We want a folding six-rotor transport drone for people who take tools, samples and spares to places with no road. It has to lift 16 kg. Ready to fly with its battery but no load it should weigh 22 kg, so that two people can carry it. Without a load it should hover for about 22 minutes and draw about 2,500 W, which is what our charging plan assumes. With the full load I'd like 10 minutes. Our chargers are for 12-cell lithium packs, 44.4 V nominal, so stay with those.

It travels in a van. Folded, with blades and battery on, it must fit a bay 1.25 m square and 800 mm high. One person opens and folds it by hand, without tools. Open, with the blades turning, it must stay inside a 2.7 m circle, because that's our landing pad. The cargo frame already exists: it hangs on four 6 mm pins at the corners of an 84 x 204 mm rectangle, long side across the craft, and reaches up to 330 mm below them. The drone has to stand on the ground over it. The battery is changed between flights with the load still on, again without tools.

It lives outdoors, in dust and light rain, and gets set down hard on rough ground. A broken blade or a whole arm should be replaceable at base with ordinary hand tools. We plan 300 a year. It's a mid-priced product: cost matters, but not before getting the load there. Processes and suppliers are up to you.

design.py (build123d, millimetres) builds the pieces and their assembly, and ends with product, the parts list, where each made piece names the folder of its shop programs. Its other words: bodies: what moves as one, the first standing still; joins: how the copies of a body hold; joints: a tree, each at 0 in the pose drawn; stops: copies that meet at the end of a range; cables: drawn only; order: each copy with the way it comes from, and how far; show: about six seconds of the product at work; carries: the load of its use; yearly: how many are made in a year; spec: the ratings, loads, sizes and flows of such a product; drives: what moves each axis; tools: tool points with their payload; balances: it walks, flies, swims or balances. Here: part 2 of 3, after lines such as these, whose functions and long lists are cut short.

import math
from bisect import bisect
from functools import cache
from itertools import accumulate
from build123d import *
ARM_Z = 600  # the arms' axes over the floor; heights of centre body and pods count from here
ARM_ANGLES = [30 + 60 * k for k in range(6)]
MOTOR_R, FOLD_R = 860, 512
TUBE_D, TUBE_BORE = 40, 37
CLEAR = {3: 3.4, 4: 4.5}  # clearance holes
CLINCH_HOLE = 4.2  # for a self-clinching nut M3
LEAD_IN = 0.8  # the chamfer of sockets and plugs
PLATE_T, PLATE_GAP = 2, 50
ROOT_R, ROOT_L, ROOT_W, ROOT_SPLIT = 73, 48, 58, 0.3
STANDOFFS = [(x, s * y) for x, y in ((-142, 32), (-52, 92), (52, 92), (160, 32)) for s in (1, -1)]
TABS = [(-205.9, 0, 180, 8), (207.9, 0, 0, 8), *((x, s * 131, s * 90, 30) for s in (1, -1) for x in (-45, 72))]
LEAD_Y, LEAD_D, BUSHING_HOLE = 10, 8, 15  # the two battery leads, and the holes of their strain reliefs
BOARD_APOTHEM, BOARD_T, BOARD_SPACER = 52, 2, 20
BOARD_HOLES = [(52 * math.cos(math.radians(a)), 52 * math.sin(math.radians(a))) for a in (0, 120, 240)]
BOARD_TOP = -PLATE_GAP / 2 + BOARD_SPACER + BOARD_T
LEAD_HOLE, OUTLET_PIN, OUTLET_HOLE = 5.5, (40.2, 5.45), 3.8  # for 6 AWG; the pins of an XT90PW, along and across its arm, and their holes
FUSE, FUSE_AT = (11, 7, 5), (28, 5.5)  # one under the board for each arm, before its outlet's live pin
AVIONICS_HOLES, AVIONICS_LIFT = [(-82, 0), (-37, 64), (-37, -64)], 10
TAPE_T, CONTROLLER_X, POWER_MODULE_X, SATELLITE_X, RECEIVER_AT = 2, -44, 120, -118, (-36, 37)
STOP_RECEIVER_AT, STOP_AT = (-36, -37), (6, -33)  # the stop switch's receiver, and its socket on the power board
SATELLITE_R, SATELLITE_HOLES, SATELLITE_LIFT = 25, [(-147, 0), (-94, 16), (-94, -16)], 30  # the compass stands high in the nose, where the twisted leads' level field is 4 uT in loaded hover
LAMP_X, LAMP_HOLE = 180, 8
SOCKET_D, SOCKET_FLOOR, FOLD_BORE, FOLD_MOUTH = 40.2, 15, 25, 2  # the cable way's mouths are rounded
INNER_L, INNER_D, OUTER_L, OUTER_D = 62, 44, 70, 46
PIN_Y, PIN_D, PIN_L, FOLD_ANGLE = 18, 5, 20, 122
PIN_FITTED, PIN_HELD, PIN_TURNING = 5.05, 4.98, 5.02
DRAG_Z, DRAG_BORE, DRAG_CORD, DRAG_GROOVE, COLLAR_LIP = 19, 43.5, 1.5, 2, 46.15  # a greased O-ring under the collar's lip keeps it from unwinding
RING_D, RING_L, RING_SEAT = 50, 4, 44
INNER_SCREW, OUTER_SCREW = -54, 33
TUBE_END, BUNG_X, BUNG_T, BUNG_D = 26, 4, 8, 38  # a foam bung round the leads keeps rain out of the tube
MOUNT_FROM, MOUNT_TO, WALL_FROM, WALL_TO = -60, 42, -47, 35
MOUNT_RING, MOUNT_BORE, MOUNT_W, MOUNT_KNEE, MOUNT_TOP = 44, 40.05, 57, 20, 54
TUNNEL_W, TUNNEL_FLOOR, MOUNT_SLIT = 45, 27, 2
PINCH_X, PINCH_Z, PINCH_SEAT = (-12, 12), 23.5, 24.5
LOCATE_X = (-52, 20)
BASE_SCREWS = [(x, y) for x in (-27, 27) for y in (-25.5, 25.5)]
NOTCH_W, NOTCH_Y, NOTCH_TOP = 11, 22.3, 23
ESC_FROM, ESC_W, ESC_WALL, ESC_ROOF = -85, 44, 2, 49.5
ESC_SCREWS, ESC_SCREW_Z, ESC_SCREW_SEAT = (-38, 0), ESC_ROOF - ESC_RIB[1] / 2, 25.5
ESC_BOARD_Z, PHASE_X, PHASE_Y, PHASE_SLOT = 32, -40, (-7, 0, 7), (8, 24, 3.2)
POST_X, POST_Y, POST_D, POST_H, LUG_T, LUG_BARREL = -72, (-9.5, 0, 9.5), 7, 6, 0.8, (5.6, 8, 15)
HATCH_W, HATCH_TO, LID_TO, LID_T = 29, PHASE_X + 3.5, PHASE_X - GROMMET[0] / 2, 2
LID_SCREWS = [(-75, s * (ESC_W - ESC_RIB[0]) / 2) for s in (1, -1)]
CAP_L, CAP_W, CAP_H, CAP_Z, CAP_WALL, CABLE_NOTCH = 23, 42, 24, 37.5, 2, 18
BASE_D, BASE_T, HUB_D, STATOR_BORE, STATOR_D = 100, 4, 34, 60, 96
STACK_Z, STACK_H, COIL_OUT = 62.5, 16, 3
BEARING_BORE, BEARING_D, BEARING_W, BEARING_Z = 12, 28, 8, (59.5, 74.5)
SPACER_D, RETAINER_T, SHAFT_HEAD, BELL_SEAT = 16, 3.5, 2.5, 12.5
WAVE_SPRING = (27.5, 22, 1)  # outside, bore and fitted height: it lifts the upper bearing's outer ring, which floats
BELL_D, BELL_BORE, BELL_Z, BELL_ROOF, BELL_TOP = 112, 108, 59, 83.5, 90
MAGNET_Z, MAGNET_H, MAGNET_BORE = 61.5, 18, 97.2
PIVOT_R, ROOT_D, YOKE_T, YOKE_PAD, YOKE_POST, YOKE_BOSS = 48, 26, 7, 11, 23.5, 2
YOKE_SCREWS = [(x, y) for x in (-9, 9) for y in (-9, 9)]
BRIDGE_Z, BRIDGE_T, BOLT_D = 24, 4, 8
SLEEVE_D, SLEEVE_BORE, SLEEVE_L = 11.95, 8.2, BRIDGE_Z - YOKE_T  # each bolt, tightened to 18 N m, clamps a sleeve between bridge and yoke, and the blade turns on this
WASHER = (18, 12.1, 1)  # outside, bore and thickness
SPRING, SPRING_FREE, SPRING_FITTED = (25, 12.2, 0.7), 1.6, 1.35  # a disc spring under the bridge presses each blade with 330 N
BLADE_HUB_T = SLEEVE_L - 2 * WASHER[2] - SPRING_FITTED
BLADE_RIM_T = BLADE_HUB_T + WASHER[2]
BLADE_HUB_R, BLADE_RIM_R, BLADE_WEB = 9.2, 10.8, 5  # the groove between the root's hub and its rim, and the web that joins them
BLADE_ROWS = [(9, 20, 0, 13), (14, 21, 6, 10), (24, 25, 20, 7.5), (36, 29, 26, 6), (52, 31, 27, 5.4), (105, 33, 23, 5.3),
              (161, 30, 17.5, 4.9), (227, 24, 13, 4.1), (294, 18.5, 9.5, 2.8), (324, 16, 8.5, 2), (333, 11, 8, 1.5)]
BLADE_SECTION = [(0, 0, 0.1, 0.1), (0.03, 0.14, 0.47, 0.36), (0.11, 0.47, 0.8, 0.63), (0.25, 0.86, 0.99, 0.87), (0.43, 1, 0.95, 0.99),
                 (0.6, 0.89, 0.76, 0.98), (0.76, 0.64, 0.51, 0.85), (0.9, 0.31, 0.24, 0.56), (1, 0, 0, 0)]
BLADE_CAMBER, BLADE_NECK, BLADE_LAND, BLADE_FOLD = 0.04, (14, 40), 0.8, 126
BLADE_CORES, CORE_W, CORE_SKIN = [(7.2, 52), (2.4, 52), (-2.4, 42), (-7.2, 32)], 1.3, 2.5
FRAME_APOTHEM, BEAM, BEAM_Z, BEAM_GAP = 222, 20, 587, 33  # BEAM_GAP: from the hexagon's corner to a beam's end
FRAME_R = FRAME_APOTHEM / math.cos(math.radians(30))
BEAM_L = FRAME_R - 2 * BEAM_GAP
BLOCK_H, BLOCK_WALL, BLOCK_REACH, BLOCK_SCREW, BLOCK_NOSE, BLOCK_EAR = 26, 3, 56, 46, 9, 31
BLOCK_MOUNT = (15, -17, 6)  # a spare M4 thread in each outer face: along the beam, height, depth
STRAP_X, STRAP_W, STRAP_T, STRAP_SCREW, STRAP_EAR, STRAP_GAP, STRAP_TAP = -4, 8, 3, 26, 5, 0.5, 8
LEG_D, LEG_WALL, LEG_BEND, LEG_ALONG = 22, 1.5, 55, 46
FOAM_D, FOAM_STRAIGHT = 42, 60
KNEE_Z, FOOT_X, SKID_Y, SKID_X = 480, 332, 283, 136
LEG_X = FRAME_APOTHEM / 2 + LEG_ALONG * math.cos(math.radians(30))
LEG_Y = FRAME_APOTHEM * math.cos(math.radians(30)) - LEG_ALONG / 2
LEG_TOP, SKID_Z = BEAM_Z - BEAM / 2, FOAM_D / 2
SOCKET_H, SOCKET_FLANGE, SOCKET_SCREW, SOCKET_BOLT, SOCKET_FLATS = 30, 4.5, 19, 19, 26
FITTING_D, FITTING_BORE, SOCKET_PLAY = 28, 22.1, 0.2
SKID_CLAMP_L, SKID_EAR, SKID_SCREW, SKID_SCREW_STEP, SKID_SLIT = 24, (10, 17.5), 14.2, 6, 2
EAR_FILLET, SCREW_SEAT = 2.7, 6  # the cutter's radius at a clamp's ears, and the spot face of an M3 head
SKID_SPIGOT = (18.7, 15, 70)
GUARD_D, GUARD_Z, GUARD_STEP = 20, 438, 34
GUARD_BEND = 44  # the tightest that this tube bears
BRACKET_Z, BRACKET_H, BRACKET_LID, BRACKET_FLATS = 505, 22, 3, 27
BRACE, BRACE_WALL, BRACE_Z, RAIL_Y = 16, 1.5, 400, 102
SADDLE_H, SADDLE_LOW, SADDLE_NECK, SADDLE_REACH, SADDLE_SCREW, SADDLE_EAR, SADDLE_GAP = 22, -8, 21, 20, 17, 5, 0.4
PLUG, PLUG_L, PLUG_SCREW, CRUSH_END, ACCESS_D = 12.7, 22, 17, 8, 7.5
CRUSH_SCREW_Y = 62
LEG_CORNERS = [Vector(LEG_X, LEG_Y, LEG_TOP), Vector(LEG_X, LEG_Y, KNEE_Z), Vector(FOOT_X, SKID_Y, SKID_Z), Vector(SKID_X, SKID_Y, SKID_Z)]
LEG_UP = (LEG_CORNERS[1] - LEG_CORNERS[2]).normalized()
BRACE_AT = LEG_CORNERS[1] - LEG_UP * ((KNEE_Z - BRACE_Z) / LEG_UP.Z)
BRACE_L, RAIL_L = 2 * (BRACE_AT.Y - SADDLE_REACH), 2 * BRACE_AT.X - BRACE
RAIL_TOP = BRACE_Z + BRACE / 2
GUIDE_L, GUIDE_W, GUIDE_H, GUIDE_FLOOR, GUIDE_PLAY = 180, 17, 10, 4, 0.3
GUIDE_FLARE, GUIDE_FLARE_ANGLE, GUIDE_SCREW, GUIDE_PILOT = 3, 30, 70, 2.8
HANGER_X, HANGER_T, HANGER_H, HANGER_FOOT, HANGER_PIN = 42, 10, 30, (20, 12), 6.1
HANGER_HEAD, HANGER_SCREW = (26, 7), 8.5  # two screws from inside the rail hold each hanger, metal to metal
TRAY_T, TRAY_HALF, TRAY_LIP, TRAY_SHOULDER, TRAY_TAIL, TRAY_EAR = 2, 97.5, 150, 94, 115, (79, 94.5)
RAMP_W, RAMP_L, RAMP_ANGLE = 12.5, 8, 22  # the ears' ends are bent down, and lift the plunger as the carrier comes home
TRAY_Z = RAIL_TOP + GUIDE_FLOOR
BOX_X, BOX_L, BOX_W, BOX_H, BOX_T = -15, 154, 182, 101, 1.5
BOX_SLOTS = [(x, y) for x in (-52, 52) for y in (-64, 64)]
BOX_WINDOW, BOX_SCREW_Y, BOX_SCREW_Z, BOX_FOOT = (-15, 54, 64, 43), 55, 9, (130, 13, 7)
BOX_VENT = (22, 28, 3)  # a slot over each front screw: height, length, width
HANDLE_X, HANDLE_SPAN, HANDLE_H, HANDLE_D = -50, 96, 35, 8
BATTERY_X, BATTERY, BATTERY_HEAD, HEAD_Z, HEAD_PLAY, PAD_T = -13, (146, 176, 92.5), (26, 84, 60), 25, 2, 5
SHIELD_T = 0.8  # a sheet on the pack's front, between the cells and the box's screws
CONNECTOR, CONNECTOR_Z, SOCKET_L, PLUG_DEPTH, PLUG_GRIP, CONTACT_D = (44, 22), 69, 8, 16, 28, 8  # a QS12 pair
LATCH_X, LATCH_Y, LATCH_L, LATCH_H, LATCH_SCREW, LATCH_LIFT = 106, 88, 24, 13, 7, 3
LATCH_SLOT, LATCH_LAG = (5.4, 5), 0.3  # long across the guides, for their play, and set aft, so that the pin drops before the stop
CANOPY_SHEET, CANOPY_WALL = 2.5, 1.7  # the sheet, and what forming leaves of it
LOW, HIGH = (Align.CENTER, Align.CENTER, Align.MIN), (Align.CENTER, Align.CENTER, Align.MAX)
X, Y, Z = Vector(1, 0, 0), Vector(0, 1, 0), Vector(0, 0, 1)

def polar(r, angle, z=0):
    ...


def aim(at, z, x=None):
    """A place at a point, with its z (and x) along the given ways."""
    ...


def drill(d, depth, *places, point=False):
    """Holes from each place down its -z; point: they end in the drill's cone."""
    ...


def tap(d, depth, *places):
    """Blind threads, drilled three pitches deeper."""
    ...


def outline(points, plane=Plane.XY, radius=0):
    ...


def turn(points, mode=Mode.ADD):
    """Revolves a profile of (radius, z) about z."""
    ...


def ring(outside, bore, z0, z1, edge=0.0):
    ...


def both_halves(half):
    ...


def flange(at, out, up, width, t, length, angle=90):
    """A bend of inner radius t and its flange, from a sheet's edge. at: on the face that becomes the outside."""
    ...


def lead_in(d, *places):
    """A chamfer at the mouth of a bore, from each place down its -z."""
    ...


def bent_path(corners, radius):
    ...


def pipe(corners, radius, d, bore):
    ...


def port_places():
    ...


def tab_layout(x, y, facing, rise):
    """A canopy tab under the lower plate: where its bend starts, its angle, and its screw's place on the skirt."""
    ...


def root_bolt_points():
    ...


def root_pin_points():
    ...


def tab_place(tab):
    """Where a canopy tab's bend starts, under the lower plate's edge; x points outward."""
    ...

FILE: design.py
def hex_socket(across, depth, top):
    with BuildSketch(Plane.XY.offset(top)) as socket:
        RegularPolygon(across / 2 + 0.01, 6, major_radius=False)
    extrude(socket.sketch, -depth, mode=Mode.SUBTRACT)


def blade_stations(count=37):
    """The rows at steps that are closest at the neck, on curves that never overshoot them."""
    steps = [b[0] - a[0] for a, b in zip(BLADE_ROWS, BLADE_ROWS[1:])]
    rates = [[(v - u) / h for u, v in zip(a, b)] for a, b, h in zip(BLADE_ROWS, BLADE_ROWS[1:], steps)]
    slopes = [rates[0], *([2 * p * q / (p + q) if p * q > 0 else 0 for p, q in zip(a, b)] for a, b in zip(rates, rates[1:])), rates[-1]]
    rows = []
    for x in (BLADE_ROWS[0][0] + sum(steps) * (u - 0.7 * math.sin(math.pi * u) / math.pi) for u in (i / (count - 1) for i in range(count))):
        k = min(bisect([row[0] for row in BLADE_ROWS], x), len(steps)) - 1
        h = steps[k]
        t = (x - BLADE_ROWS[k][0]) / h
        rows.append([(1 + 2 * t) * (1 - t) ** 2 * a + t * (1 - t) ** 2 * h * p + t * t * (3 - 2 * t) * b + t * t * (t - 1) * h * q for a, b, p, q in zip(BLADE_ROWS[k], BLADE_ROWS[k + 1], slopes[k], slopes[k + 1])])
    return rows


def aerofoil(x, width, pitch, thick):
    """The section at x, leading edge toward +y and high."""
    oval = min(max((BLADE_NECK[1] - x) / (BLADE_NECK[1] - BLADE_NECK[0]), 0), 1)
    rise, camber = math.tan(math.radians(pitch)), (1 - oval) * BLADE_CAMBER * width / math.cos(math.radians(pitch)) ** 2
    deep = lambda c, foil, neck: (foil + oval * (neck - foil)) * (thick - 0.4 * BLADE_LAND) + c * BLADE_LAND
    back, face = ([Vector(x, (y := width * (0.5 - c)), y * rise + arch * camber + way * deep(c, *shares) / 2) for c, arch, *shares in BLADE_SECTION] for way in (1, -1))
    along = list(range(len(BLADE_SECTION)))
    return Wire([Edge.make_spline(back, parameters=along), Edge.make_line(back[-1], face[-1]), Edge.make_spline(face, parameters=along), Edge.make_line(face[0], back[0])])


def blade_loft():
    return Solid.make_loft([aerofoil(*row) for row in blade_stations()])


@cache
def blade_cores():
    """The room of the neck's slots."""
    with BuildPart() as cores:
        for y, end in BLADE_CORES:
            start = math.sqrt((ROOT_D / 2 + CORE_W) ** 2 - y * y)
            with BuildSketch(Plane.XY.offset(-BLADE_RIM_T)) as slot:
                SlotCenterPoint(((start + end) / 2, y), (end, y), CORE_W + 0.3)
            extrude(slot.sketch, 2 * BLADE_RIM_T, taper=0.6)
        add(Pos(0, 0, -CORE_SKIN) * blade_loft(), mode=Mode.INTERSECT)
    return cores.part


@cache
def make_blade_ccw():
    hub, rim, web, r, pin = BLADE_HUB_T / 2, BLADE_RIM_T / 2, BLADE_WEB / 2, ROOT_D / 2, SLEEVE_D / 2 + 0.1
    with BuildPart() as blade:
        add(blade_loft())
        add(blade_cores(), mode=Mode.SUBTRACT)
        turn([(0, -rim), (r - 0.15, -rim), (r, 0), (r - 0.15, rim), (0, rim)])
        turn([(0, -rim), (pin + 0.07, -rim), (pin, 0), (pin + 0.07, rim), (0, rim)], Mode.SUBTRACT)
        for s in (1, -1):  # the root is cored from both faces, and the washers lie in its rim
            turn([(0, s * rim), (0, s * hub), (BLADE_HUB_R, s * hub), (BLADE_HUB_R + 0.2, s * web), (BLADE_RIM_R - 0.2, s * web), (BLADE_RIM_R, s * rim)], Mode.SUBTRACT)
    return blade.part


@cache
def make_blade_cw():
    with BuildPart() as blade:
        add(mirror(make_blade_ccw(), Plane.XZ, mode=Mode.PRIVATE))
    return blade.part


# ================================================================ side frames
SLOT = [(3.1, 10), (3.1, 8.2), (5.5, 8.2), (5.5, 6.6), (2.8, 3.9)]  # half of the 6 mm slot of a 20 x 20 profile


def beam_section():
    with BuildSketch() as section:
        RectangleRounded(BEAM, BEAM, 1.5)
        with PolarLocations(0, 4):
            Polygon(*SLOT[::-1], *((-x, y) for x, y in SLOT), align=None, mode=Mode.SUBTRACT)
        Circle(2.1, mode=Mode.SUBTRACT)
    return section.sketch


@cache
def make_side_beam():
    with BuildPart() as beam:
        extrude(Plane.YZ * beam_section(), BEAM_L / 2, both=True)
    return beam.part


def on_beam(side, along, out, z=0):
    """A point of a corner block, whose origin is the hexagon's corner on the arm's axis: along a beam, and outward from it."""
    return polar(along, side * 120, z) + polar(out, side * 30)


def block_screws(side):
    """The screws into a beam's top and outer slots."""
    wide = BEAM / 2 + BLOCK_WALL
    return [aim(on_beam(side, BLOCK_SCREW, 0), Z, polar(1, side * 120)), aim(on_beam(side, BLOCK_SCREW, wide, BEAM_Z - ARM_Z), polar(1, side * 30), polar(1, side * 120))]


def block_mount(side):
    return aim(on_beam(side, BLOCK_MOUNT[0], BEAM / 2 + BLOCK_WALL, BLOCK_MOUNT[1]), polar(1, side * 30))


def corner_block(sides):
    """A saddle for the arm, with a channel from below for the beam on each of the sides."""
    wide, cos = BEAM / 2 + BLOCK_WALL, math.cos(math.radians(30))
    half = lambda s: ([(BLOCK_NOSE, s * (wide - BLOCK_NOSE * cos) * 2), tuple(on_beam(s, BLOCK_REACH, wide))[:2], tuple(on_beam(s, BLOCK_REACH, -wide))[:2], (-21, s * (21 * cos - wide) * 2)]
                      if s in sides else [(BLOCK_NOSE, s * (BLOCK_EAR - 5)), (BLOCK_NOSE - 5, s * BLOCK_EAR), (-16, s * BLOCK_EAR), (-21, s * (BLOCK_EAR - 5))])
    with BuildPart() as block:
        with BuildSketch() as plan:
            Polygon(*half(1), *half(-1)[::-1], align=None)
            fillet(plan.vertices().filter_by(lambda v: abs(v.X + 21) < 0.01), 5.5)
        extrude(amount=BLOCK_H, dir=-Z)
        Cylinder(TUBE_D / 2, 120, rotation=(0, 90, 0), mode=Mode.SUBTRACT)
        for side in sides:
            with BuildSketch(Plane(on_beam(side, BEAM_GAP + 16.5, 0, -BLOCK_WALL), x_dir=polar(1, side * 120), z_dir=-Z)):
                RectangleRounded(40, BEAM + 0.1, 3.2)
            extrude(amount=BLOCK_H, mode=Mode.SUBTRACT)
            drill(CLEAR[4], BLOCK_WALL, *block_screws(side))
            tap(4, BLOCK_MOUNT[2], block_mount(side))
        tap(3, STRAP_TAP, *((STRAP_X, s * STRAP_SCREW, 0) for s in (1, -1)))
    return block.part


@cache
def make_middle_block():
    return corner_block((1, -1))


@cache
def make_left_block():
    return corner_block((1,))


@cache
def make_right_block():
    return corner_block((-1,))


def strap_section(bore, wall, ear_end, ear, gap, blend=0):
    """Half a ring with two ears, which stand a gap above the tube's middle."""
    with BuildSketch() as section:
        Circle(bore / 2 + wall)
        RectangleRounded(2 * ear_end, 2 * (gap + ear), 1)
        if blend:
            fillet(section.vertices().filter_by(lambda v: abs(v.X) < bore / 2 + wall), blend)
        Circle(bore / 2, mode=Mode.SUBTRACT)
        with Locations((0, gap - 30)):
            Rectangle(80, 60, mode=Mode.SUBTRACT)
    return section.sketch


@cache
def make_arm_strap():
    with BuildPart() as strap:
        extrude(strap_section(TUBE_D, STRAP_T, BLOCK_EAR, STRAP_EAR, STRAP_GAP), STRAP_W / 2, both=True)
        drill(CLEAR[3], STRAP_EAR, *(aim((s * STRAP_SCREW, STRAP_GAP + STRAP_EAR, 0), Y) for s in (1, -1)))
    return strap.part


# ================================================================ landing gear
def leg_corners(hand):
    """The corners of a leg's centre line, from its top."""
    return [Vector(p.X - LEG_X, hand * (p.Y - LEG_Y), p.Z - LEG_TOP) for p in LEG_CORNERS]


def leg_holes(hand):
    """Where the two cross holes enter a leg."""
    return [aim(way * LEG_D / 2 + Z * z, way) for way, z in ((polar(1, -30 * hand), -SOCKET_BOLT), (Y * hand, BRACKET_Z + BRACKET_H / 2 - LEG_TOP))]


def leg(hand):
    with BuildPart() as tube:
        pipe(leg_corners(hand), LEG_BEND, LEG_D, LEG_D - 2 * LEG_WALL)
        drill(4.2, LEG_D, *leg_holes(hand))
    return tube.part


@cache
def make_left_leg():
    return leg(1)


@cache
def make_right_leg():
    return leg(-1)


@cache
def make_foam_corner():
    angle = LEG_UP.get_angle(-X)
    reach = LEG_BEND / math.tan(math.radians(angle / 2)) + FOAM_STRAIGHT
    with BuildPart() as foam:
        pipe([polar(reach, 0), Vector(), polar(reach, angle)], LEG_BEND, FOAM_D, LEG_D)
    return foam.part


@cache
def make_skid():
    with BuildPart() as skid:
        ring(LEG_D, LEG_D - 2 * LEG_WALL, -SKID_X, SKID_X)
    return skid.part


def spigot_profile():
    d, _, length = SKID_SPIGOT
    return [(d / 2 - 0.6, -length / 2), (d / 2, -length / 2 + 1), (d / 2, length / 2 - 1), (d / 2 - 0.6, length / 2)]


@cache
def make_skid_spigot():
    _, bore, length = SKID_SPIGOT
    with BuildPart() as spigot:
        turn([(bore / 2, -length / 2), *spigot_profile(), (bore / 2, length / 2)])
    return spigot.part


def skid_clamp_section():
    with BuildSketch() as section:
        Circle(FITTING_D / 2)
        with Locations((0, -SKID_EAR[1] / 2)):
            RectangleRounded(*SKID_EAR, 0.6)
        fillet(section.vertices().filter_by(lambda v: abs(math.hypot(v.X, v.Y) - FITTING_D / 2) < 0.01 and v.Y < -1), EAR_FILLET)
        Circle(FITTING_BORE / 2, mode=Mode.SUBTRACT)
    return section.sketch


def skid_screws():
    return [aim((SKID_EAR[0] / 2, -SKID_SCREW, s * SKID_SCREW_STEP), X) for s in (1, -1)]


@cache
def make_skid_clamp():
    with BuildPart() as clamp:
        extrude(skid_clamp_section(), SKID_CLAMP_L / 2, both=True)
        with Locations((0, -SKID_EAR[1], 0)):
            Box(SKID_SLIT, SKID_EAR[1], SKID_CLAMP_L, mode=Mode.SUBTRACT)
        drill(3, SKID_EAR[0], *skid_screws())
        drill(CLEAR[3], SKID_EAR[0] / 2, *skid_screws())
        drill(SCREW_SEAT, FITTING_D / 2, *(screw * Pos(0, 0, FITTING_D / 2) for screw in skid_screws()))
    return clamp.part


@cache
def make_leg_socket():
    with BuildPart() as socket:
        with BuildSketch():
            Circle(FITTING_D / 2)
            Rectangle(SOCKET_FLATS, 40, mode=Mode.INTERSECT)
        extrude(amount=-SOCKET_H)
        with BuildSketch() as foot:
            end = SOCKET_SCREW + 5
            Polygon((end, 6), (8, 14.5), (-8, 14.5), (-end, 6), (-end, -6), (-8, -14.5), (8, -14.5), (end, -6), align=None)
            fillet(foot.vertices(), 5)
        extrude(amount=-SOCKET_FLANGE)
        drill(LEG_D + SOCKET_PLAY, SOCKET_H, (0, 0, 0))
        lead_in(LEG_D + SOCKET_PLAY, aim((0, 0, -SOCKET_H), -Z))
        drill(CLEAR[4], SOCKET_FLANGE, *((s * SOCKET_SCREW, 0, 0) for s in (1, -1)))
        drill(4.2, SOCKET_FLATS, aim((SOCKET_FLATS / 2, 0, -SOCKET_BOLT), X))
    return socket.part


GUARD_X, GUARD_TOP = LEG_X - GUARD_STEP, BRACKET_Z + BRACKET_H - BRACKET_LID
GUARD_CORNERS = [Vector(s * GUARD_X, 0, z) for s, z in ((-1, GUARD_TOP - GUARD_Z), (-1, 0), (1, 0), (1, GUARD_TOP - GUARD_Z))]
GUARD_HOLE = BRACKET_H / 2 - BRACKET_LID  # from the tube's end


@cache
def make_guard_tube():
    with BuildPart() as guard:
        pipe(GUARD_CORNERS, GUARD_BEND, GUARD_D, GUARD_D - 2 * LEG_WALL)
        drill(4.2, GUARD_D, *(aim(p + Vector(0, GUARD_D / 2, -GUARD_HOLE), Y) for p in GUARD_CORNERS[::3]))
    return guard.part


def bracket_screws():
    return [aim((x, BRACKET_FLATS / 2, BRACKET_H / 2), Y) for x in (0, -GUARD_STEP)]


@cache
def make_guard_bracket():
    with BuildPart() as bracket:
        with BuildSketch() as plan:
            with Locations((0, 0), (-GUARD_STEP, 0)):
                Circle(FITTING_D / 2 + 0.5)
            with Locations((-GUARD_STEP / 2, 0)):
                Rectangle(GUARD_STEP, 14)
            fillet(plan.vertices().filter_by(lambda v: abs(abs(v.Y) - 7) < 0.01), 4.2)
            Rectangle(120, BRACKET_FLATS, mode=Mode.INTERSECT)
        extrude(amount=BRACKET_H)
        for x, d, depth in ((0, LEG_D, BRACKET_H), (-GUARD_STEP, GUARD_D, BRACKET_H - BRACKET_LID)):
            drill(d + SOCKET_PLAY, depth, aim((x, 0, 0), -Z))
            lead_in(d + SOCKET_PLAY, aim((x, 0, 0), -Z))
        drill(4.2, BRACKET_FLATS, *bracket_screws())
    return bracket.part


def saddle_frame(sx, sy):
    """A brace saddle's place: z up the leg, x toward the brace."""
    up = Vector(sx * LEG_UP.X, sy * LEG_UP.Y, LEG_UP.Z)
    return aim((sx * BRACE_AT.X, sy * BRACE_AT.Y, BRACE_Z), up, -Y * sy + up * up.Y * sy)


def saddle_shoulder(hand):
    """The face that the brace's end meets, in the saddle's coordinates: z along the brace, x along the rails."""
    return saddle_frame(1, hand).inverse() * aim((BRACE_AT.X, hand * BRACE_L / 2, BRACE_Z), -Y * hand, X)


def saddle_screws(x):
    return [aim((x, s * SADDLE_SCREW, SADDLE_LOW + SADDLE_H / 2), -X) for s in (1, -1)]


def brace_saddle(hand):
    shoulder, ear = saddle_shoulder(hand), SADDLE_GAP + SADDLE_EAR + 2
    with BuildPart() as saddle:
        with BuildSketch(Plane.XY.offset(SADDLE_LOW)) as plan:
            half = [(SADDLE_GAP, SADDLE_SCREW + 4), (ear, SADDLE_SCREW + 4), (ear, SADDLE_NECK / 2 + 4), (ear + 6, SADDLE_NECK / 2), (30, SADDLE_NECK / 2)]
            Polygon(*half[::-1], *((x, -y) for x, y in half), align=None)
            fillet(plan.vertices().filter_by(lambda v: 2 < v.X < 20 and abs(v.Y) < SADDLE_SCREW), 4.2)
            Circle(LEG_D / 2, mode=Mode.SUBTRACT)
        extrude(amount=SADDLE_H)
        split(bisect_by=Plane(shoulder), keep=Keep.BOTTOM)
        with BuildSketch(Plane(shoulder * Pos(0, 0, -1))):
            RectangleRounded(PLUG, PLUG, 1)
        extrude(amount=PLUG_L - 4 + 1)
        chamfer(saddle.faces().sort_by(Axis(shoulder))[-1].edges(), LEAD_IN)
        drill(3, PLUG, shoulder * aim((PLUG / 2, 0, PLUG_L / 2), X))
        drill(3, ear, *saddle_screws(0))
    return saddle.part


@cache
def make_left_saddle():
    return brace_saddle(1)


@cache
def make_right_saddle():
    return brace_saddle(-1)


def saddle_cap_section():
    return strap_section(LEG_D, (FITTING_D - LEG_D) / 2, SADDLE_SCREW + 4, SADDLE_EAR - 1, SADDLE_GAP, EAR_FILLET)


def cap_screws():
    return [aim((s * SADDLE_SCREW, SADDLE_GAP + SADDLE_EAR - 1, 0), Y) for s in (1, -1)]


@cache
def make_saddle_cap():
    with BuildPart() as cap:
        extrude(saddle_cap_section(), SADDLE_H / 2, both=True)
        drill(CLEAR[3], SADDLE_EAR - 1, *cap_screws())
        drill(SCREW_SEAT, FITTING_D / 2, *(screw * Pos(0, 0, FITTING_D / 2) for screw in cap_screws()))
    return cap.part


# Holes of the square tubes: diameter, place along the tube, the face that they enter, depth
BRACE_HOLES = [(d, s * at, X, BRACE) for d, at in ((CLEAR[4], RAIL_Y), (CLEAR[3], CRUSH_SCREW_Y), (CLEAR[3], BRACE_L / 2 - PLUG_L / 2)) for s in (1, -1)]
# Hangers, guides and latch blocks are screwed from inside the rail, through a hole for the head in the other wall
HANGER_SCREWS = [s * HANGER_X + t * HANGER_SCREW for s in (1, -1) for t in (1, -1)]
GUIDE_SCREWS, LATCH_SCREWS = [GUIDE_SCREW, -GUIDE_SCREW], [LATCH_X + LATCH_SCREW, LATCH_X - LATCH_SCREW]
RAIL_HOLES = [(CLEAR[3], s * (RAIL_L / 2 - PLUG_SCREW), X, BRACE) for s in (1, -1)]
for shank, screws, face in ((CLEAR[4], HANGER_SCREWS, -Y), (4, GUIDE_SCREWS, Y), (CLEAR[4], LATCH_SCREWS, Y)):
    RAIL_HOLES += [(d, at, side, BRACE_WALL) for at in screws for d, side in ((shank, face), (ACCESS_D, -face))]


def square_tube(length, holes):
    with BuildPart() as tube:
        with BuildSketch():
            Rectangle(BRACE, BRACE)
            Rectangle(BRACE - 2 * BRACE_WALL, BRACE - 2 * BRACE_WALL, mode=Mode.SUBTRACT)
        extrude(amount=length / 2, both=True)
        for d, z, way, depth in holes:
            drill(d, depth, aim(way * BRACE / 2 + Z * z, way))
    return tube.part


@cache
def make_cross_brace():
    return square_tube(BRACE_L, BRACE_HOLES)


@cache
def make_carrier_rail():
    return square_tube(RAIL_L, RAIL_HOLES)


PLUG_TAP, CRUSH_SCREW = 10.5, CRUSH_SCREW_Y - RAIL_Y


@cache
def make_rail_plug():
    with BuildPart() as plug:
        Box(PLUG, PLUG, PLUG_L, align=HIGH)
        chamfer(plug.edges().group_by(Axis.Z)[0], LEAD_IN)
        tap(4, PLUG_TAP, (0, 0, 0))
        drill(3, PLUG, aim((PLUG / 2, 0, -PLUG_SCREW), X))
    return plug.part


@cache
def make_crush_block():
    # It keeps a brace's walls apart where a rail's screw goes through, and a screw of its own holds it there
    with BuildPart() as block:
        with Locations((0, 0, CRUSH_END)):
            Box(PLUG, PLUG, 2 * CRUSH_END - CRUSH_SCREW, align=HIGH)
        chamfer(block.edges().group_by(Axis.Z)[0], LEAD_IN)
        drill(CLEAR[4], PLUG, aim((PLUG / 2, 0, 0), X))
        drill(3, PLUG, aim((PLUG / 2, 0, CRUSH_SCREW), X))
    return block.part


# ================================================================ carrier
# A guide is seen along the rail, from the middle of its top; x points outward
GROOVE_W, GROOVE_X = TRAY_T + GUIDE_PLAY, TRAY_HALF + GUIDE_PLAY - RAIL_Y
GROOVE_Y, FLARE_R = GUIDE_FLOOR + GROOVE_W / 2, GROOVE_W / 2 + GUIDE_FLARE
FLARE_X, FLARE_DEPTH = GROOVE_X - GROOVE_W / 2, FLARE_R / math.tan(math.radians(GUIDE_FLARE_ANGLE))


@cache
def make_carrier_guide():
    with BuildPart() as guide:
        with Locations((BRACE / 2, 0, 0)):
            Box(GUIDE_W, GUIDE_H, GUIDE_L, align=(Align.MAX, Align.MIN, Align.CENTER))
        with Locations((GROOVE_X, GROOVE_Y, 0)):
            Box(GUIDE_W, GROOVE_W, GUIDE_L, align=(Align.MAX, Align.CENTER, Align.CENTER), mode=Mode.SUBTRACT)
        for s in (1, -1):  # both mouths flare up, down and outward
            mouth = [(GROOVE_Y - FLARE_R, s * GUIDE_L / 2), (GROOVE_Y + FLARE_R, s * GUIDE_L / 2), (GROOVE_Y, s * (GUIDE_L / 2 - FLARE_DEPTH))]
            extrude(outline(mouth, Plane.YZ.offset(FLARE_X)), GUIDE_W, dir=-X, mode=Mode.SUBTRACT)
            with Locations(aim((FLARE_X, GROOVE_Y, s * GUIDE_L / 2), Z * -s, -X)):
                Cone(FLARE_R, 0, FLARE_DEPTH, align=LOW, mode=Mode.SUBTRACT)
        drill(GUIDE_PILOT, GUIDE_H, *(aim((0, 0, z), -Y) for z in GUIDE_SCREWS))
    return guide.part


def hanger_outline():
    (w, h), (head, under), stem = HANGER_FOOT, HANGER_HEAD, HANGER_T / 2
    half = [(head / 2, 0), (head / 2, -under), (stem, -under), (stem, h - HANGER_H), (w / 2, h - HANGER_H), (w / 2, -HANGER_H)]
    return outline([*((-x, y) for x, y in half), *half[::-1]], radius=1)


@cache
def make_payload_hanger():
    w, h = HANGER_FOOT
    with BuildPart() as hanger:
        extrude(hanger_outline(), HANGER_T / 2, both=True)
        drill(HANGER_PIN, HANGER_T, (0, h / 2 - HANGER_H, HANGER_T / 2))
        drill(4, w / 2, aim((-w / 2, h / 2 - HANGER_H, 0), -X))
        drill(4, HANGER_HEAD[1], *(aim((s * HANGER_SCREW, 0, 0), Y) for s in (1, -1)))
    return hanger.part


LATCH_TAP = 8


@cache
def make_latch_block():
    # One on each rail stops the carrier square
    wall, lip, pin = RAIL_Y - TRAY_EAR[1] - 0.5, GUIDE_FLOOR + TRAY_T + GUIDE_PLAY, RAIL_Y - LATCH_Y
    with BuildPart() as block:
        extrude(outline([(-BRACE / 2, 0), (wall, 0), (wall, lip), (pin + 6, lip), (pin + 6, LATCH_H), (-BRACE / 2, LATCH_H)], Plane.YZ), LATCH_L / 2, both=True)
        tap(4, LATCH_TAP, *(aim((s * LATCH_SCREW, 0, 0), -Z) for s in (1, -1)))
        drill(6, LATCH_H - lip, (0, pin, LATCH_H))
    return block.part


TRAY_FRONT, TRAY_REAR, TRAY_FLANGE = BOX_X - BOX_L / 2 + BOX_T + 2 * TRAY_T, TRAY_SHOULDER + 2, 12
FOOT_SCREW_X = BOX_X + BOX_L / 2 + BOX_T + BOX_FOOT[2]
# The clinch nuts that take the box's screws, on the base's underside and inside its front flange
TRAY_NUTS = [place for s in (1, -1) for place in (aim((FOOT_SCREW_X, s * BOX_SCREW_Y, 0), -Z), aim((TRAY_FRONT - TRAY_T, s * BOX_SCREW_Y, TRAY_T + BOX_SCREW_Z), X))]


def tray_flat():
    """The carrier's base between its bends."""
    half = [(TRAY_FRONT, 0), (TRAY_FRONT, TRAY_HALF - 2), (TRAY_FRONT + 2, TRAY_HALF), (TRAY_SHOULDER - LEAD_IN, TRAY_HALF), (TRAY_SHOULDER, TRAY_HALF - LEAD_IN), (TRAY_SHOULDER, TRAY_EAR[1]),
            (TRAY_TAIL - 5, TRAY_EAR[1]), (TRAY_TAIL, TRAY_EAR[0] + RAMP_W), (TRAY_TAIL, TRAY_EAR[0]), (TRAY_REAR - 3, TRAY_EAR[0]), (TRAY_REAR - 3, TRAY_LIP / 2), (TRAY_REAR, TRAY_LIP / 2), (TRAY_REAR, 0)]
    with BuildSketch() as flat:
        add(outline(both_halves(half)[::-1]))
        with Locations((BATTERY_X, 0)), GridLocations(60, 76, 2, 2):
            RectangleRounded(42, 56, 8, mode=Mode.SUBTRACT)
        with Locations((LATCH_X + LATCH_LAG, LATCH_Y), (LATCH_X + LATCH_LAG, -LATCH_Y)):
            SlotOverall(*LATCH_SLOT, rotation=90, mode=Mode.SUBTRACT)
    return flat.sketch


@cache
def make_carrier_base():
    with BuildPart() as base:
        extrude(tray_flat(), TRAY_T, dir=Z)
        flange(Vector(TRAY_FRONT, 0, 0), -X, Z, TRAY_LIP, TRAY_T, TRAY_FLANGE)
        flange(Vector(TRAY_REAR, 0, 0), X, Z, TRAY_LIP, TRAY_T, TRAY_FLANGE - 3)
        for side in (1, -1):
            flange(Vector(TRAY_TAIL, side * (TRAY_EAR[0] + RAMP_W / 2), TRAY_T), X, -Z, RAMP_W, TRAY_T, RAMP_L, RAMP_ANGLE)
        drill(CLINCH_HOLE, TRAY_T, *TRAY_NUTS)
    return base.part


BOX_TOP = (BOX_L - 4 * BOX_T, BOX_W - 4 * BOX_T)  # the flat between the bends
BOX_WALL_H, BOX_LAP = BOX_H - 2 * BOX_T - 0.3, 2.5
PAD_SQUEEZE = (BATTERY[2] + 2 * PAD_T + BOX_T - BOX_H) / 2
GATE_W, GATE_H = BATTERY_HEAD[1] + 2 * HEAD_PLAY, PAD_T - PAD_SQUEEZE + HEAD_Z + BATTERY_HEAD[2] + HEAD_PLAY  # for the battery's head


def box_top():
    with BuildSketch() as top:
        Rectangle(*BOX_TOP)
        with Locations(*BOX_SLOTS):
            RectangleRounded(10, 22, 2, mode=Mode.SUBTRACT)
        with Locations((HANDLE_X - BOX_X, 0)), GridLocations(0, HANDLE_SPAN, 1, 2):
            Circle(CLEAR[4] / 2, mode=Mode.SUBTRACT)
    return top.sketch


@cache
def make_carrier_box():
    """Its origin is the middle of its top face."""
    t, (length, width) = BOX_T, BOX_TOP
    with BuildPart() as box:
        extrude(box_top(), t, dir=-Z)
        flange(-X * length / 2, -X, -Z, width, t, BOX_WALL_H)
        flange(X * length / 2, X, -Z, width, t, BOX_H - 4 * t)
        flange(Vector(BOX_L / 2 - t, 0, 2 * t - BOX_H), -Z, X, BOX_FOOT[0], t, BOX_FOOT[1])
        for side in (1, -1):
            flange(Y * side * width / 2, Y * side, -Z, length, t, BOX_WALL_H)
            with Locations((0, side * (BOX_W - t) / 2, -2 * t - BOX_LAP)):  # the side walls lap over the corners
                Box(length + 2 * BOX_LAP, t, BOX_WALL_H - BOX_LAP, align=HIGH)
        with BuildSketch(Plane.XZ), Locations((BOX_WINDOW[0], BOX_WINDOW[1] - BOX_H)):
            RectangleRounded(*BOX_WINDOW[2:], 8)
        extrude(amount=BOX_W, both=True, mode=Mode.SUBTRACT)
        with BuildSketch(Plane.YZ), Locations((0, -BOX_H)):
            RectangleRounded(GATE_W, 2 * GATE_H, 4)
        extrude(amount=BOX_L, mode=Mode.SUBTRACT)
        with BuildSketch(Plane.YZ), Locations((0, BOX_VENT[0] - BOX_H)), GridLocations(2 * BOX_SCREW_Y, 0, 2, 1):
            SlotOverall(*BOX_VENT[1:])
        extrude(amount=-BOX_L, mode=Mode.SUBTRACT)
        drill(CLEAR[3], t, *((FOOT_SCREW_X - BOX_X, s * BOX_SCREW_Y, t - BOX_H) for s in (1, -1)), *(aim((-BOX_L / 2, s * BOX_SCREW_Y, BOX_SCREW_Z - BOX_H), -X) for s in (1, -1)))
    return box.part


@cache
def make_battery_pad():
    with BuildPart() as pad:
        with BuildSketch():
            RectangleRounded(BATTERY[0] - 6, BATTERY[1] - 6, 8)
            RectangleRounded(BATTERY[0] - 30, BATTERY[1] - 26, 4, mode=Mode.SUBTRACT)
        extrude(amount=PAD_T)
    return pad.part


@cache
def make_battery_shield():
    with BuildPart() as shield:
        with BuildSketch():
            RectangleRounded(BATTERY[1] - 8, BATTERY[2], 2)
        extrude(amount=SHIELD_T)
    return shield.part


# ================================================================ bought parts
@cache
def make_screw(kind, d, length):
    r, tip = d / 2, d * 0.12
    head = {"ISO4762": [(0.75 * d + 0.5, 0), (0.75 * d + 0.5, 0.9 * d), (0.65 * d + 0.5, d), (0, d)],
            "ISO7380": [(0.95 * d, 0), (0.95 * d, 0.08 * d), (0.86 * d, 0.23 * d), (0.65 * d, 0.43 * d), (0.39 * d, 0.55 * d), (0, 0.55 * d)],
            "ISO10642": [(1.12 * d, 0), (0, 0)], "ISO4026": [(0, 0)]}[kind]
    across, depth = {"ISO4762": (d / 2 + 1, 0.55 * d), "ISO7380": (d / 2 + 0.5, 0.35 * d), "ISO10642": (d / 2 + 0.5, 0.44 * d), "ISO4026": (d / 2, 0.39 * d)}[kind]
    across += d >= 8
    with BuildPart() as screw:
        turn([(0, -length), (r - tip, -length), (r, tip - length), (r, -0.62 * d if kind == "ISO10642" else 0), *head])
        hex_socket(across, depth, head[-1][1])
    return screw.part


@cache
def make_tapping_screw(d, length):
    with BuildPart() as screw:
        turn([(0, -length), (0.1 * d, -length), (d / 2, 0.8 * d - length), (d / 2, 0), (0.94 * d, 0), (0.94 * d, 0.48 * d), (0.64 * d, 0.83 * d), (0, 0.83 * d)])
        with Locations((0, 0, 0.83 * d)), PolarLocations(0, 2, angular_range=180):
            Box(d, 0.22 * d, 0.35 * d, align=HIGH, mode=Mode.SUBTRACT)
    return screw.part


@cache
def make_lock_nut(d):
    across = 1.5 * d + 1
    with BuildPart() as nut:
        with BuildSketch():
            RegularPolygon(across / 2, 6, major_radius=False)
        extrude(amount=0.8 * d)
        ring(0.9 * across, d, 0, d + 1)
        drill(d, d + 1, (0, 0, d + 1))
    return nut.part


@cache
def make_clinch_nut():
    with BuildPart() as nut:
        turn([(1.5, -0.9), (CLINCH_HOLE / 2, -0.9), (CLINCH_HOLE / 2, 0), (3.15, 0), (3.15, 1.5), (1.5, 1.5)])
    return nut.part


@cache
def make_disc_spring():
    (outside, bore, t), high = SPRING, SPRING_FITTED
    with BuildPart() as spring:
        turn([(bore / 2, 0), (bore / 2 + 0.5, 0), (outside / 2, high - t), (outside / 2, high), (outside / 2 - 0.5, high), (bore / 2, t)])
    return spring.part


@cache
def make_collar_ring():
    with BuildPart() as cord:
        Torus((DRAG_BORE + DRAG_CORD) / 2, DRAG_CORD / 2)
    return cord.part


@cache
def make_ring(outside, bore, width, edge=0.0):
    with BuildPart() as piece:
        ring(outside, bore, 0, width, edge)
    return piece.part


@cache
def make_standoff(length):
    with BuildPart() as standoff:
        with BuildSketch():
            RegularPolygon(2.75, 6, major_radius=False)
        extrude(amount=length)
        drill(3, min(length, 10), (0, 0, length), aim((0, 0, 0), -Z))
    return standoff.part


@cache
def make_hinge_pin():
    with BuildPart() as pin:
        turn([(PIN_D / 2 - 1, 0), (PIN_D / 2 - 0.1, 0), (PIN_FITTED / 2, 1), (PIN_FITTED / 2, PIN_L - 1), (PIN_D / 2 - 0.1, PIN_L), (PIN_D / 2 - 1, PIN_L)])
    return pin.part


@cache
def make_slot_nut():
    """Its origin lies on the beam's face."""
    half = [(2.9, -0.8), (2.9, -1.8), (5, -1.8), (5, -3.4), (3.2, -5.2)]
    with BuildPart() as nut:
        extrude(outline([*half, *((-y, z) for y, z in half[::-1])], Plane.YZ), 5, both=True)
        drill(4, 6, (0, 0, 0))
    return nut.part


@cache
def make_stator():
    r, b = STATOR_D / 2, STATOR_BORE / 2
    with BuildPart() as stator:
        with BuildSketch():
            Circle(r)
            with PolarLocations(r - 4, 36, 5):
                Rectangle(18, 1.6, mode=Mode.SUBTRACT)
            Circle(b, mode=Mode.SUBTRACT)
        extrude(amount=STACK_H)
        with Locations((0, 0, STACK_H / 2)), PolarLocations(b + 10.5, 36):
            add(coil())
    return stator.part


def coil():
    with BuildPart() as winding:
        Box(10, 5.6, STACK_H + 2 * COIL_OUT)
        chamfer(winding.edges().filter_by(Axis.X), 1.5)
    return winding.part


@cache
def make_magnet_ring():
    with BuildPart() as rotor:
        with BuildSketch():
            Circle(BELL_BORE / 2)
            Circle(MAGNET_BORE / 2 + 3, mode=Mode.SUBTRACT)
            with PolarLocations(MAGNET_BORE / 2 + 1.75, 42):
                Rectangle(3.5, 6)
        extrude(amount=MAGNET_H)
    return rotor.part

ESC_TERMINAL = (22, 38)  # where the leads meet the board's terminals: x, z
POST_TOP = ESC_BOARD_Z + 1.6 + POST_H


@cache
def make_esc_board():
    top, middle = ESC_BOARD_Z + 1.6, (ESC_FROM + WALL_TO) / 2
    with BuildPart() as board:
        with Locations((middle, 0, ESC_BOARD_Z)):
            Box(WALL_TO - ESC_FROM - 8, ESC_W - 2 * ESC_WALL - 0.3, 1.6, align=LOW)
            with GridLocations(14, 16, 6, 2):  # power transistors, on the housing's floor
                Box(10, 11, ESC_BOARD_Z - TUNNEL_FLOOR - ESC_WALL, align=HIGH)
        with Locations((-16, 7, top + 6), (-16, -7, top + 6)):  # capacitors
            Cylinder(6.25, 26, rotation=(0, 90, 0))
        with Locations((6, 0, top), (6, 12, top), (6, -12, top)):  # processor and gate drivers
            Box(9, 9, 1.5, align=LOW)
        with Locations((ESC_TERMINAL[0] - 4, 0, top)):
            Box(8, 18, 8, align=LOW)
        with Locations(*((POST_X, y, top) for y in POST_Y)):
            Cylinder(POST_D / 2, POST_H, align=LOW)
        drill(4, POST_H, *((POST_X, y, POST_TOP) for y in POST_Y))
    return board.part


@cache
def make_phase_lug():
    d, start, end = LUG_BARREL
    with BuildPart() as lug:
        with BuildSketch():
            Circle(4)
            Rectangle(start + 1, 4, align=(Align.MIN, Align.CENTER))
            Circle(2.15, mode=Mode.SUBTRACT)
        extrude(amount=LUG_T)
        with Locations(aim((start, 0, LUG_T - d / 2), X)):
            Cylinder(d / 2, end - start, align=LOW)
    return lug.part


def cased(length, width, height, radius, sockets=()):
    """A small unit on its foam tape, with sockets (x side, y, width) in its ends."""
    with BuildPart() as unit:
        with BuildSketch():
            RectangleRounded(length - 4, width - 4, radius - 1)
        extrude(amount=TAPE_T)
        with BuildSketch(Plane.XY.offset(TAPE_T)):
            RectangleRounded(length, width, radius)
        extrude(amount=height)
        chamfer(unit.edges().group_by(Axis.Z)[-1], 1)
        for side, y, w in sockets:
            with Locations((side * length / 2, y, TAPE_T + height / 2)):
                Box(3, w, 5.5, mode=Mode.SUBTRACT)
    return unit.part


@cache
def make_flight_controller():
    return cased(54, 40, 18, 4, [(1, 0, 12), (1, -12, 7), (1, 12, 7), (-1, 0, 8)])


@cache
def make_power_module():
    return cased(52, 38, 13, 3, [(-1, 8, 10), (-1, -8, 7), (1, 0, 7)])


@cache
def make_receiver():
    return cased(36, 22, 9, 2, [(-1, 0, 7)])


@cache
def make_satellite_receiver():
    return cased(48, 48, 13, 22, [(1, 0, 7)])


@cache
def make_status_lamp():
    with BuildPart() as lamp:
        Cylinder(13, 8, align=HIGH)
        fillet(lamp.edges().group_by(Axis.Z)[0], 3)
    return lamp.part


XT90, XT90_NOSE, XT90_FACE, XT90_L = (20.8, 10.3), (9.6, 18, 7.6), 15, 21  # the body's width and height; the socket's nose, and its shoulder from the pins; the plug's length


@cache
def make_arm_socket():
    """x out along the arm, from its shoulder."""
    with BuildPart() as socket:
        Box(XT90_FACE + 2.5, *XT90, align=(Align.MAX, Align.CENTER, Align.MIN))
        with Locations((XT90_NOSE[0] / 2, 0, XT90[1] / 2)):
            Box(*XT90_NOSE)
    return socket.part


@cache
def make_arm_fuse():
    with BuildPart() as fuse:
        Box(*FUSE, align=HIGH)
    return fuse.part


@cache
def make_arm_plug():
    length, width, height = XT90_NOSE
    with BuildPart() as plug:
        Box(XT90_L, *XT90, align=(Align.MIN, Align.CENTER, Align.MIN))
        with Locations((length / 2, 0, XT90[1] / 2)):
            Box(length, width - 0.04, height - 0.04, mode=Mode.SUBTRACT)
    return plug.part


BOX_Z = TRAY_Z + TRAY_T + BOX_H
BELLY_Z = ARM_Z - PLATE_GAP / 2 - PLATE_T


def connector_nose(play):
    """The outline of the socket's nose: two cut corners let the plug on one way only."""
    w, h = (size / 2 - 2.5 + play for size in CONNECTOR)
    return outline([(w, -h + 4), (w, h - 4), (w - 4, h), (-w, h), (-w, -h), (w - 4, -h)], radius=1)


def contacts(z):
    return [(s * LEAD_Y, 0, z) for s in (1, -1)]


@cache
def make_battery_socket():
    """The live half: its contacts lie deep in the nose. z points aft, from its shoulder."""
    with BuildPart() as socket:
        with BuildSketch():
            RectangleRounded(*CONNECTOR, 3)
        extrude(amount=-SOCKET_L)
        extrude(connector_nose(0), PLUG_DEPTH, dir=Z)
        chamfer(socket.edges().group_by(Axis.Z)[-1], LEAD_IN)
        drill(CONTACT_D, PLUG_DEPTH, *contacts(PLUG_DEPTH))
        lead_in(CONTACT_D, *contacts(PLUG_DEPTH))
    return socket.part


@cache
def make_battery_plug():
    """The craft's half: two sprung pins inside a shroud."""
    with BuildPart() as plug:
        with BuildSketch():
            RectangleRounded(*CONNECTOR, 3)
        extrude(amount=PLUG_DEPTH + PLUG_GRIP)
        extrude(connector_nose(0.15), PLUG_DEPTH, dir=Z, mode=Mode.SUBTRACT)
        with Locations(*contacts(PLUG_DEPTH)):
            Cylinder(CONTACT_D / 2 + 0.02, PLUG_DEPTH - 2, align=HIGH)
        with Locations((0, 0, PLUG_DEPTH + PLUG_GRIP / 2)), Locations(Rot(90, 0, 0)), GridLocations(CONNECTOR[0] + 2, 5, 2, 4):  # ribbed for the fingers
            Cylinder(2, CONNECTOR[1], mode=Mode.SUBTRACT)
    return plug.part


@cache
def make_lead_bushing():
    r = BUSHING_HOLE / 2
    with BuildPart() as bushing:
        turn([(LEAD_D / 2, -6), (r - 0.6, -6), (r + 0.02, -4), (r + 0.02, 0), (r + 1.5, 0), (r + 1.5, 3), (r, 4), (LEAD_D / 2, 4)])
    return bushing.part


@cache
def make_battery():
    with BuildPart() as battery:
        Box(*BATTERY, align=LOW)
        fillet(battery.edges().filter_by(Axis.Z), 3)
        with BuildSketch(Plane.YZ.offset(BATTERY[0] / 2)), Locations((0, HEAD_Z + BATTERY_HEAD[2] / 2)):
            RectangleRounded(*BATTERY_HEAD[1:], 4)
        extrude(amount=BATTERY_HEAD[0])
    return battery.part


@cache
def make_carrier_handle():
    corners = [Vector(0, s * HANDLE_SPAN / 2, z) for s, z in ((1, 0), (1, HANDLE_H - HANDLE_D / 2), (-1, HANDLE_H - HANDLE_D / 2), (-1, 0))]
    with BuildPart() as handle:
        with BuildSketch(Plane(corners[0])) as section:
            Circle(HANDLE_D / 2)
        sweep(section.sketch, bent_path(corners, 12))
        drill(4, 10, *(aim(end, -Z) for end in corners[::3]))
    return handle.part


PLUNGER_THREAD = LATCH_H - GUIDE_FLOOR - TRAY_T - GUIDE_PLAY


@cache
def make_plunger_body():
    with BuildPart() as body:
        Cylinder(3, PLUNGER_THREAD, align=HIGH)
        with BuildSketch():
            RegularPolygon(4, 6, major_radius=False)
        extrude(amount=4)
        drill(4.05, 4 + PLUNGER_THREAD, (0, 0, 4))
    return body.part


@cache
def make_plunger_pin():
    tip = GUIDE_FLOOR - LATCH_H - 0.3
    with BuildPart() as pin:
        turn([(0, tip), (1.6, tip), (2, tip + 0.4), (2, 4), (2.8, 4), (2.8, 8), (0, 8)])
        with Locations((0, 0, 14)):
            Torus(7.5, 0.7, rotation=(0, 90, 0))
    return pin.part


# ================================================================ places of all copies
BODY = Pos(0, 0, ARM_Z)
ARMS = [Rot(0, 0, a) * BODY for a in ARM_ANGLES]
FLIP, OUTWARD = Rot(180, 0, 0), Rot(0, 90, 0)
FOLD, POD = Pos(FOLD_R, 0, 0) * OUTWARD, Pos(MOTOR_R, 0, 0)
ESC, HUB = POD * Pos(0, (ESC_W - TUNNEL_W) / 2, 0), POD * Pos(0, 0, BELL_TOP)
PIVOTS = [HUB * Rot(0, 0, a) * Pos(PIVOT_R, 0, 0) for a in (90, 270)]
BLADE_Z = YOKE_T + WASHER[2] + BLADE_HUB_T / 2
LOWER, UPPER = BODY * Pos(0, 0, -PLATE_GAP / 2), BODY * Pos(0, 0, PLATE_GAP / 2)  # the plates' inner faces
AVIONICS = UPPER * Pos(0, 0, PLATE_T + AVIONICS_LIFT)
SATELLITE = UPPER * Pos(0, 0, PLATE_T + SATELLITE_LIFT)
OUTLET = Pos(OUTLET_PIN[0] + XT90_FACE, 0, BOARD_TOP)
SIDES = (1, -1)
LEGS = [(sx, sy) for sy in SIDES for sx in SIDES]  # aft and fore on the +y side, then on the -y side
CORNERS = [arm * Pos(FRAME_R, 0, 0) for arm in ARMS]
BLOCK_SIDES = [(1,), (-1, 1), (-1,)] * 2
BLOCK_SCREWS = [corner * screw for corner, sides in zip(CORNERS, BLOCK_SIDES) for side in sides for screw in block_screws(side)]
SOCKETS = [Pos(sx * LEG_X, sy * LEG_Y, LEG_TOP) * Rot(0, 0, -30 * sx * sy) for sx, sy in LEGS]
BRACKETS = [Pos(sx * LEG_X, sy * LEG_Y, BRACKET_Z) * Rot(0, 0, 90 - 90 * sx) for sx, sy in LEGS]
SADDLES = [saddle_frame(*leg_at) for leg_at in LEGS]
SKID_CLAMPS = [aim((sx * SKID_X, sy * SKID_Y, SKID_Z), X * sy, Y * sy) for sx, sy in LEGS]
RAIL_PLUGS = [aim((sx * RAIL_L / 2, sy * RAIL_Y, BRACE_Z), X * sx, Y * sy) for sx, sy in LEGS]
HANGERS = [aim((sx * HANGER_X, sy * RAIL_Y, RAIL_TOP - BRACE), Y * sx, X * -sx) for sx, sy in LEGS]  # their screws point toward each other
LATCH = Pos(LATCH_X, -RAIL_Y, RAIL_TOP)
BATTERY_Z = TRAY_Z + TRAY_T + PAD_T - PAD_SQUEEZE
INLET = aim((BATTERY_X + BATTERY[0] / 2 + BATTERY_HEAD[0] + SOCKET_L, 0, BATTERY_Z + CONNECTOR_Z), X, Y)


def per_arm(*places):
    return [arm * place for arm in ARMS for place in places]


def over(frame, points, z=0, flip=False):
    return [frame * Pos(x, y, z) * (FLIP if flip else Location()) for x, y in points]


def in_rails(screws, toward):
    """Screws whose heads lie inside the rails, and that point up (1) or down (-1)."""
    return [aim((x, s * RAIL_Y, BRACE_Z + toward * (BRACE / 2 - BRACE_WALL)), Z * -toward) for s in SIDES for x in screws]


def foam_place(sx, sy):
    up = Vector(sx * LEG_UP.X, sy * LEG_UP.Y, LEG_UP.Z)
    return aim((sx * FOOT_X, sy * SKID_Y, SKID_Z), (-X * sx).cross(up), -X * sx)


def bracket_bolts(outward):
    return [aim((sx * x, sy * (LEG_Y + outward * BRACKET_FLATS / 2), BRACKET_Z + BRACKET_H / 2), Y * sy * outward) for sx, sy in LEGS for x in (LEG_X, GUARD_X)]


PLACES = {
    "Lower plate": [LOWER * Pos(0, 0, -PLATE_T)],
    "End tab": [BODY * tab_place(tab) for tab in TABS[:2]],
    "Side tab": [BODY * tab_place(tab) for tab in TABS[2:]],
    "Upper plate": [UPPER],
    "Root clamp": per_arm(*(Pos(ROOT_R + ROOT_L / 2, 0, 0) * Rot(a, 0, 0) for a in (0, 180))),
    "Root bolt": over(UPPER, root_bolt_points(), PLATE_T),
    "Root nut": over(LOWER, root_bolt_points(), -PLATE_T, True),
    "Root screw": over(UPPER, root_pin_points(), PLATE_T),
    "Plate standoff": over(LOWER, STANDOFFS),
    "Board standoff": over(LOWER, BOARD_HOLES),
    "Avionics standoff": over(AVIONICS, AVIONICS_HOLES, -AVIONICS_LIFT),
    "Belly screw": over(LOWER, STANDOFFS + BOARD_HOLES, -PLATE_T, True),
    "Deck screw": over(UPPER, STANDOFFS, PLATE_T),
    "Board screw": over(BODY, BOARD_HOLES, BOARD_TOP),
    "Avionics screw": over(AVIONICS, AVIONICS_HOLES, -AVIONICS_LIFT - PLATE_T, True) + over(AVIONICS, AVIONICS_HOLES, PLATE_T),
    "Satellite standoff": over(SATELLITE, SATELLITE_HOLES, -SATELLITE_LIFT),
    "Satellite screw": over(SATELLITE, SATELLITE_HOLES, -SATELLITE_LIFT - PLATE_T, True) + over(SATELLITE, SATELLITE_HOLES, PLATE_T),
    "Satellite plate": [SATELLITE],
    "Power board": [BODY * Pos(0, 0, BOARD_TOP - BOARD_T)],
    "Arm socket": per_arm(OUTLET),
    "Arm plug": per_arm(OUTLET),
    "Arm fuse": per_arm(Pos(*FUSE_AT, BOARD_TOP - BOARD_T)),
    "Avionics plate": [AVIONICS],
    "Flight controller": [AVIONICS * Pos(CONTROLLER_X, 0, PLATE_T)],
    "Power module": [UPPER * Pos(POWER_MODULE_X, 0, PLATE_T)],
    "Radio receiver": [AVIONICS * Pos(*RECEIVER_AT, PLATE_T) * Rot(0, 0, 180)],
    "Stop receiver": [AVIONICS * Pos(*STOP_RECEIVER_AT, PLATE_T) * Rot(0, 0, 180)],
    "Satellite receiver": [SATELLITE * Pos(SATELLITE_X, 0, PLATE_T)],
    "Status lamp": [Pos(LAMP_X, 0, BELLY_Z)],
    "Lead bushing": over(LOWER, [(0, s * LEAD_Y) for s in SIDES], -PLATE_T, True),
    "Plate clinch nut": [BODY * tab_layout(*tab)[2] * Pos(0, 0, -CANOPY_WALL - PLATE_T) * FLIP for tab in TABS],
    "Canopy": [BODY],
    "Port trim": [BODY * place for place in port_places()],
    "Canopy screw": [BODY * tab_layout(*tab)[2] for tab in TABS],
    "Inner tube": per_arm(Pos(ROOT_R, 0, 0) * OUTWARD),
    "Inner fitting": per_arm(FOLD),
    "Fitting screw": per_arm(FOLD * aim((0, INNER_D / 2, INNER_SCREW), Y)),
    "Hinge pin": per_arm(FOLD * aim((PIN_L / 2, PIN_Y, 0), -X)),
    "Outer fitting": per_arm(FOLD),
    "Fitting set screw": per_arm(*(FOLD * aim((0, s * (OUTER_D / 2 - 0.1), OUTER_SCREW), Y * s) for s in SIDES)),
    "Collar ring": per_arm(FOLD * Pos(0, 0, DRAG_Z)),
    "Lock collar": per_arm(FOLD),
    "Stop ring": per_arm(FOLD * Pos(0, 0, OUTER_L - RING_L)),
    "Outer tube": per_arm(FOLD * Pos(0, 0, SOCKET_FLOOR)),
    "Arm bung": per_arm(POD * Pos(BUNG_X, 0, 0) * OUTWARD),
    "Motor mount": per_arm(POD),
    "Pinch bolt": per_arm(*(POD * aim((x, PINCH_SEAT, PINCH_Z), Y) for x in PINCH_X)),
    "Pinch nut": per_arm(*(POD * aim((x, -PINCH_SEAT, PINCH_Z), -Y) for x in PINCH_X)),
    "Locating screw": per_arm(*(POD * aim((x, s * MOUNT_RING / 2, 0), Y * s) for x in LOCATE_X for s in SIDES)),
    "Pod nose": per_arm(POD * aim((MOUNT_TO, 0, 0), X, Y)),
    "ESC housing": per_arm(ESC),
    "ESC board": per_arm(ESC),
    "ESC cap": per_arm(ESC * aim((ESC_FROM, 0, CAP_Z), -X, -Y), ESC * aim((WALL_TO, 0, CAP_Z), X, Y)),
    "Phase grommet": per_arm(ESC * Pos(PHASE_X, 0, ESC_ROOF)),
    "Phase lug": per_arm(*over(ESC, [(POST_X, y) for y in POST_Y], POST_TOP)),
    "Lug screw": per_arm(*over(ESC, [(POST_X, y) for y in POST_Y], POST_TOP + LUG_T)),
    "ESC lid": per_arm(ESC * Pos(0, 0, ESC_ROOF)),
    "Lid screw": per_arm(*over(ESC, LID_SCREWS, ESC_ROOF + LID_T)),
    "ESC screw": per_arm(*(POD * aim((x, -ESC_SCREW_SEAT, ESC_SCREW_Z), -Y) for x in ESC_SCREWS)),
    "Motor base": per_arm(POD),
    "Base screw": per_arm(*over(POD, BASE_SCREWS, NOTCH_TOP, True)),
    "Motor stator": per_arm(POD * Pos(0, 0, STACK_Z)),
    "Bearing outer ring": per_arm(*(POD * Pos(0, 0, z) for z in BEARING_Z)),
    "Bearing inner ring": per_arm(*(POD * Pos(0, 0, z) for z in BEARING_Z)),
    "Bearing spacer": per_arm(POD * Pos(0, 0, BEARING_Z[0] + BEARING_W)),
    "Wave spring": per_arm(POD * Pos(0, 0, BEARING_Z[1] - WAVE_SPRING[2])),
    "Bell shim": per_arm(POD * Pos(0, 0, BEARING_Z[1] + BEARING_W)),
    "Motor bell": per_arm(POD),
    "Magnet ring": per_arm(POD * Pos(0, 0, MAGNET_Z)),
    "Motor shaft": per_arm(POD),
    "Shaft retainer": per_arm(POD * Pos(0, 0, BEARING_Z[0] - RETAINER_T) * FLIP),
    "Retainer screw": per_arm(POD * Pos(0, 0, BEARING_Z[0] - RETAINER_T) * FLIP),
    "Propeller yoke": per_arm(HUB),
    "Yoke screw": per_arm(*over(HUB, YOKE_SCREWS, YOKE_PAD)),
    "Blade sleeve": per_arm(*(pivot * Pos(0, 0, YOKE_T) for pivot in PIVOTS)),
    "Blade washer": per_arm(*(pivot * Pos(0, 0, z) for pivot in PIVOTS for z in (YOKE_T, BLADE_Z + BLADE_HUB_T / 2))),
    "Blade CW": [arm * pivot * Pos(0, 0, BLADE_Z) for arm in ARMS[0::2] for pivot in PIVOTS],
    "Blade CCW": [arm * pivot * Pos(0, 0, BLADE_Z) for arm in ARMS[1::2] for pivot in PIVOTS],
    "Propeller bridge": per_arm(HUB * Pos(0, 0, BRIDGE_Z)),
    "Disc spring": per_arm(*(pivot * Pos(0, 0, BRIDGE_Z - SPRING_FITTED) for pivot in PIVOTS)),
    "Blade bolt": per_arm(*(pivot * Pos(0, 0, BRIDGE_Z + BRIDGE_T) for pivot in PIVOTS)),
    "Side beam": [Rot(0, 0, a) * Pos(0, FRAME_APOTHEM, BEAM_Z) for a in (-30, 30, 210, 150)],
    "Left corner block": CORNERS[0::3],
    "Middle corner block": CORNERS[1::3],
    "Right corner block": CORNERS[2::3],
    "Block screw": BLOCK_SCREWS,
    "Block slot nut": [screw * Pos(0, 0, -BLOCK_WALL) for screw in BLOCK_SCREWS],
    "Arm strap": [corner * aim((STRAP_X, 0, 0), X, Y) for corner in CORNERS],
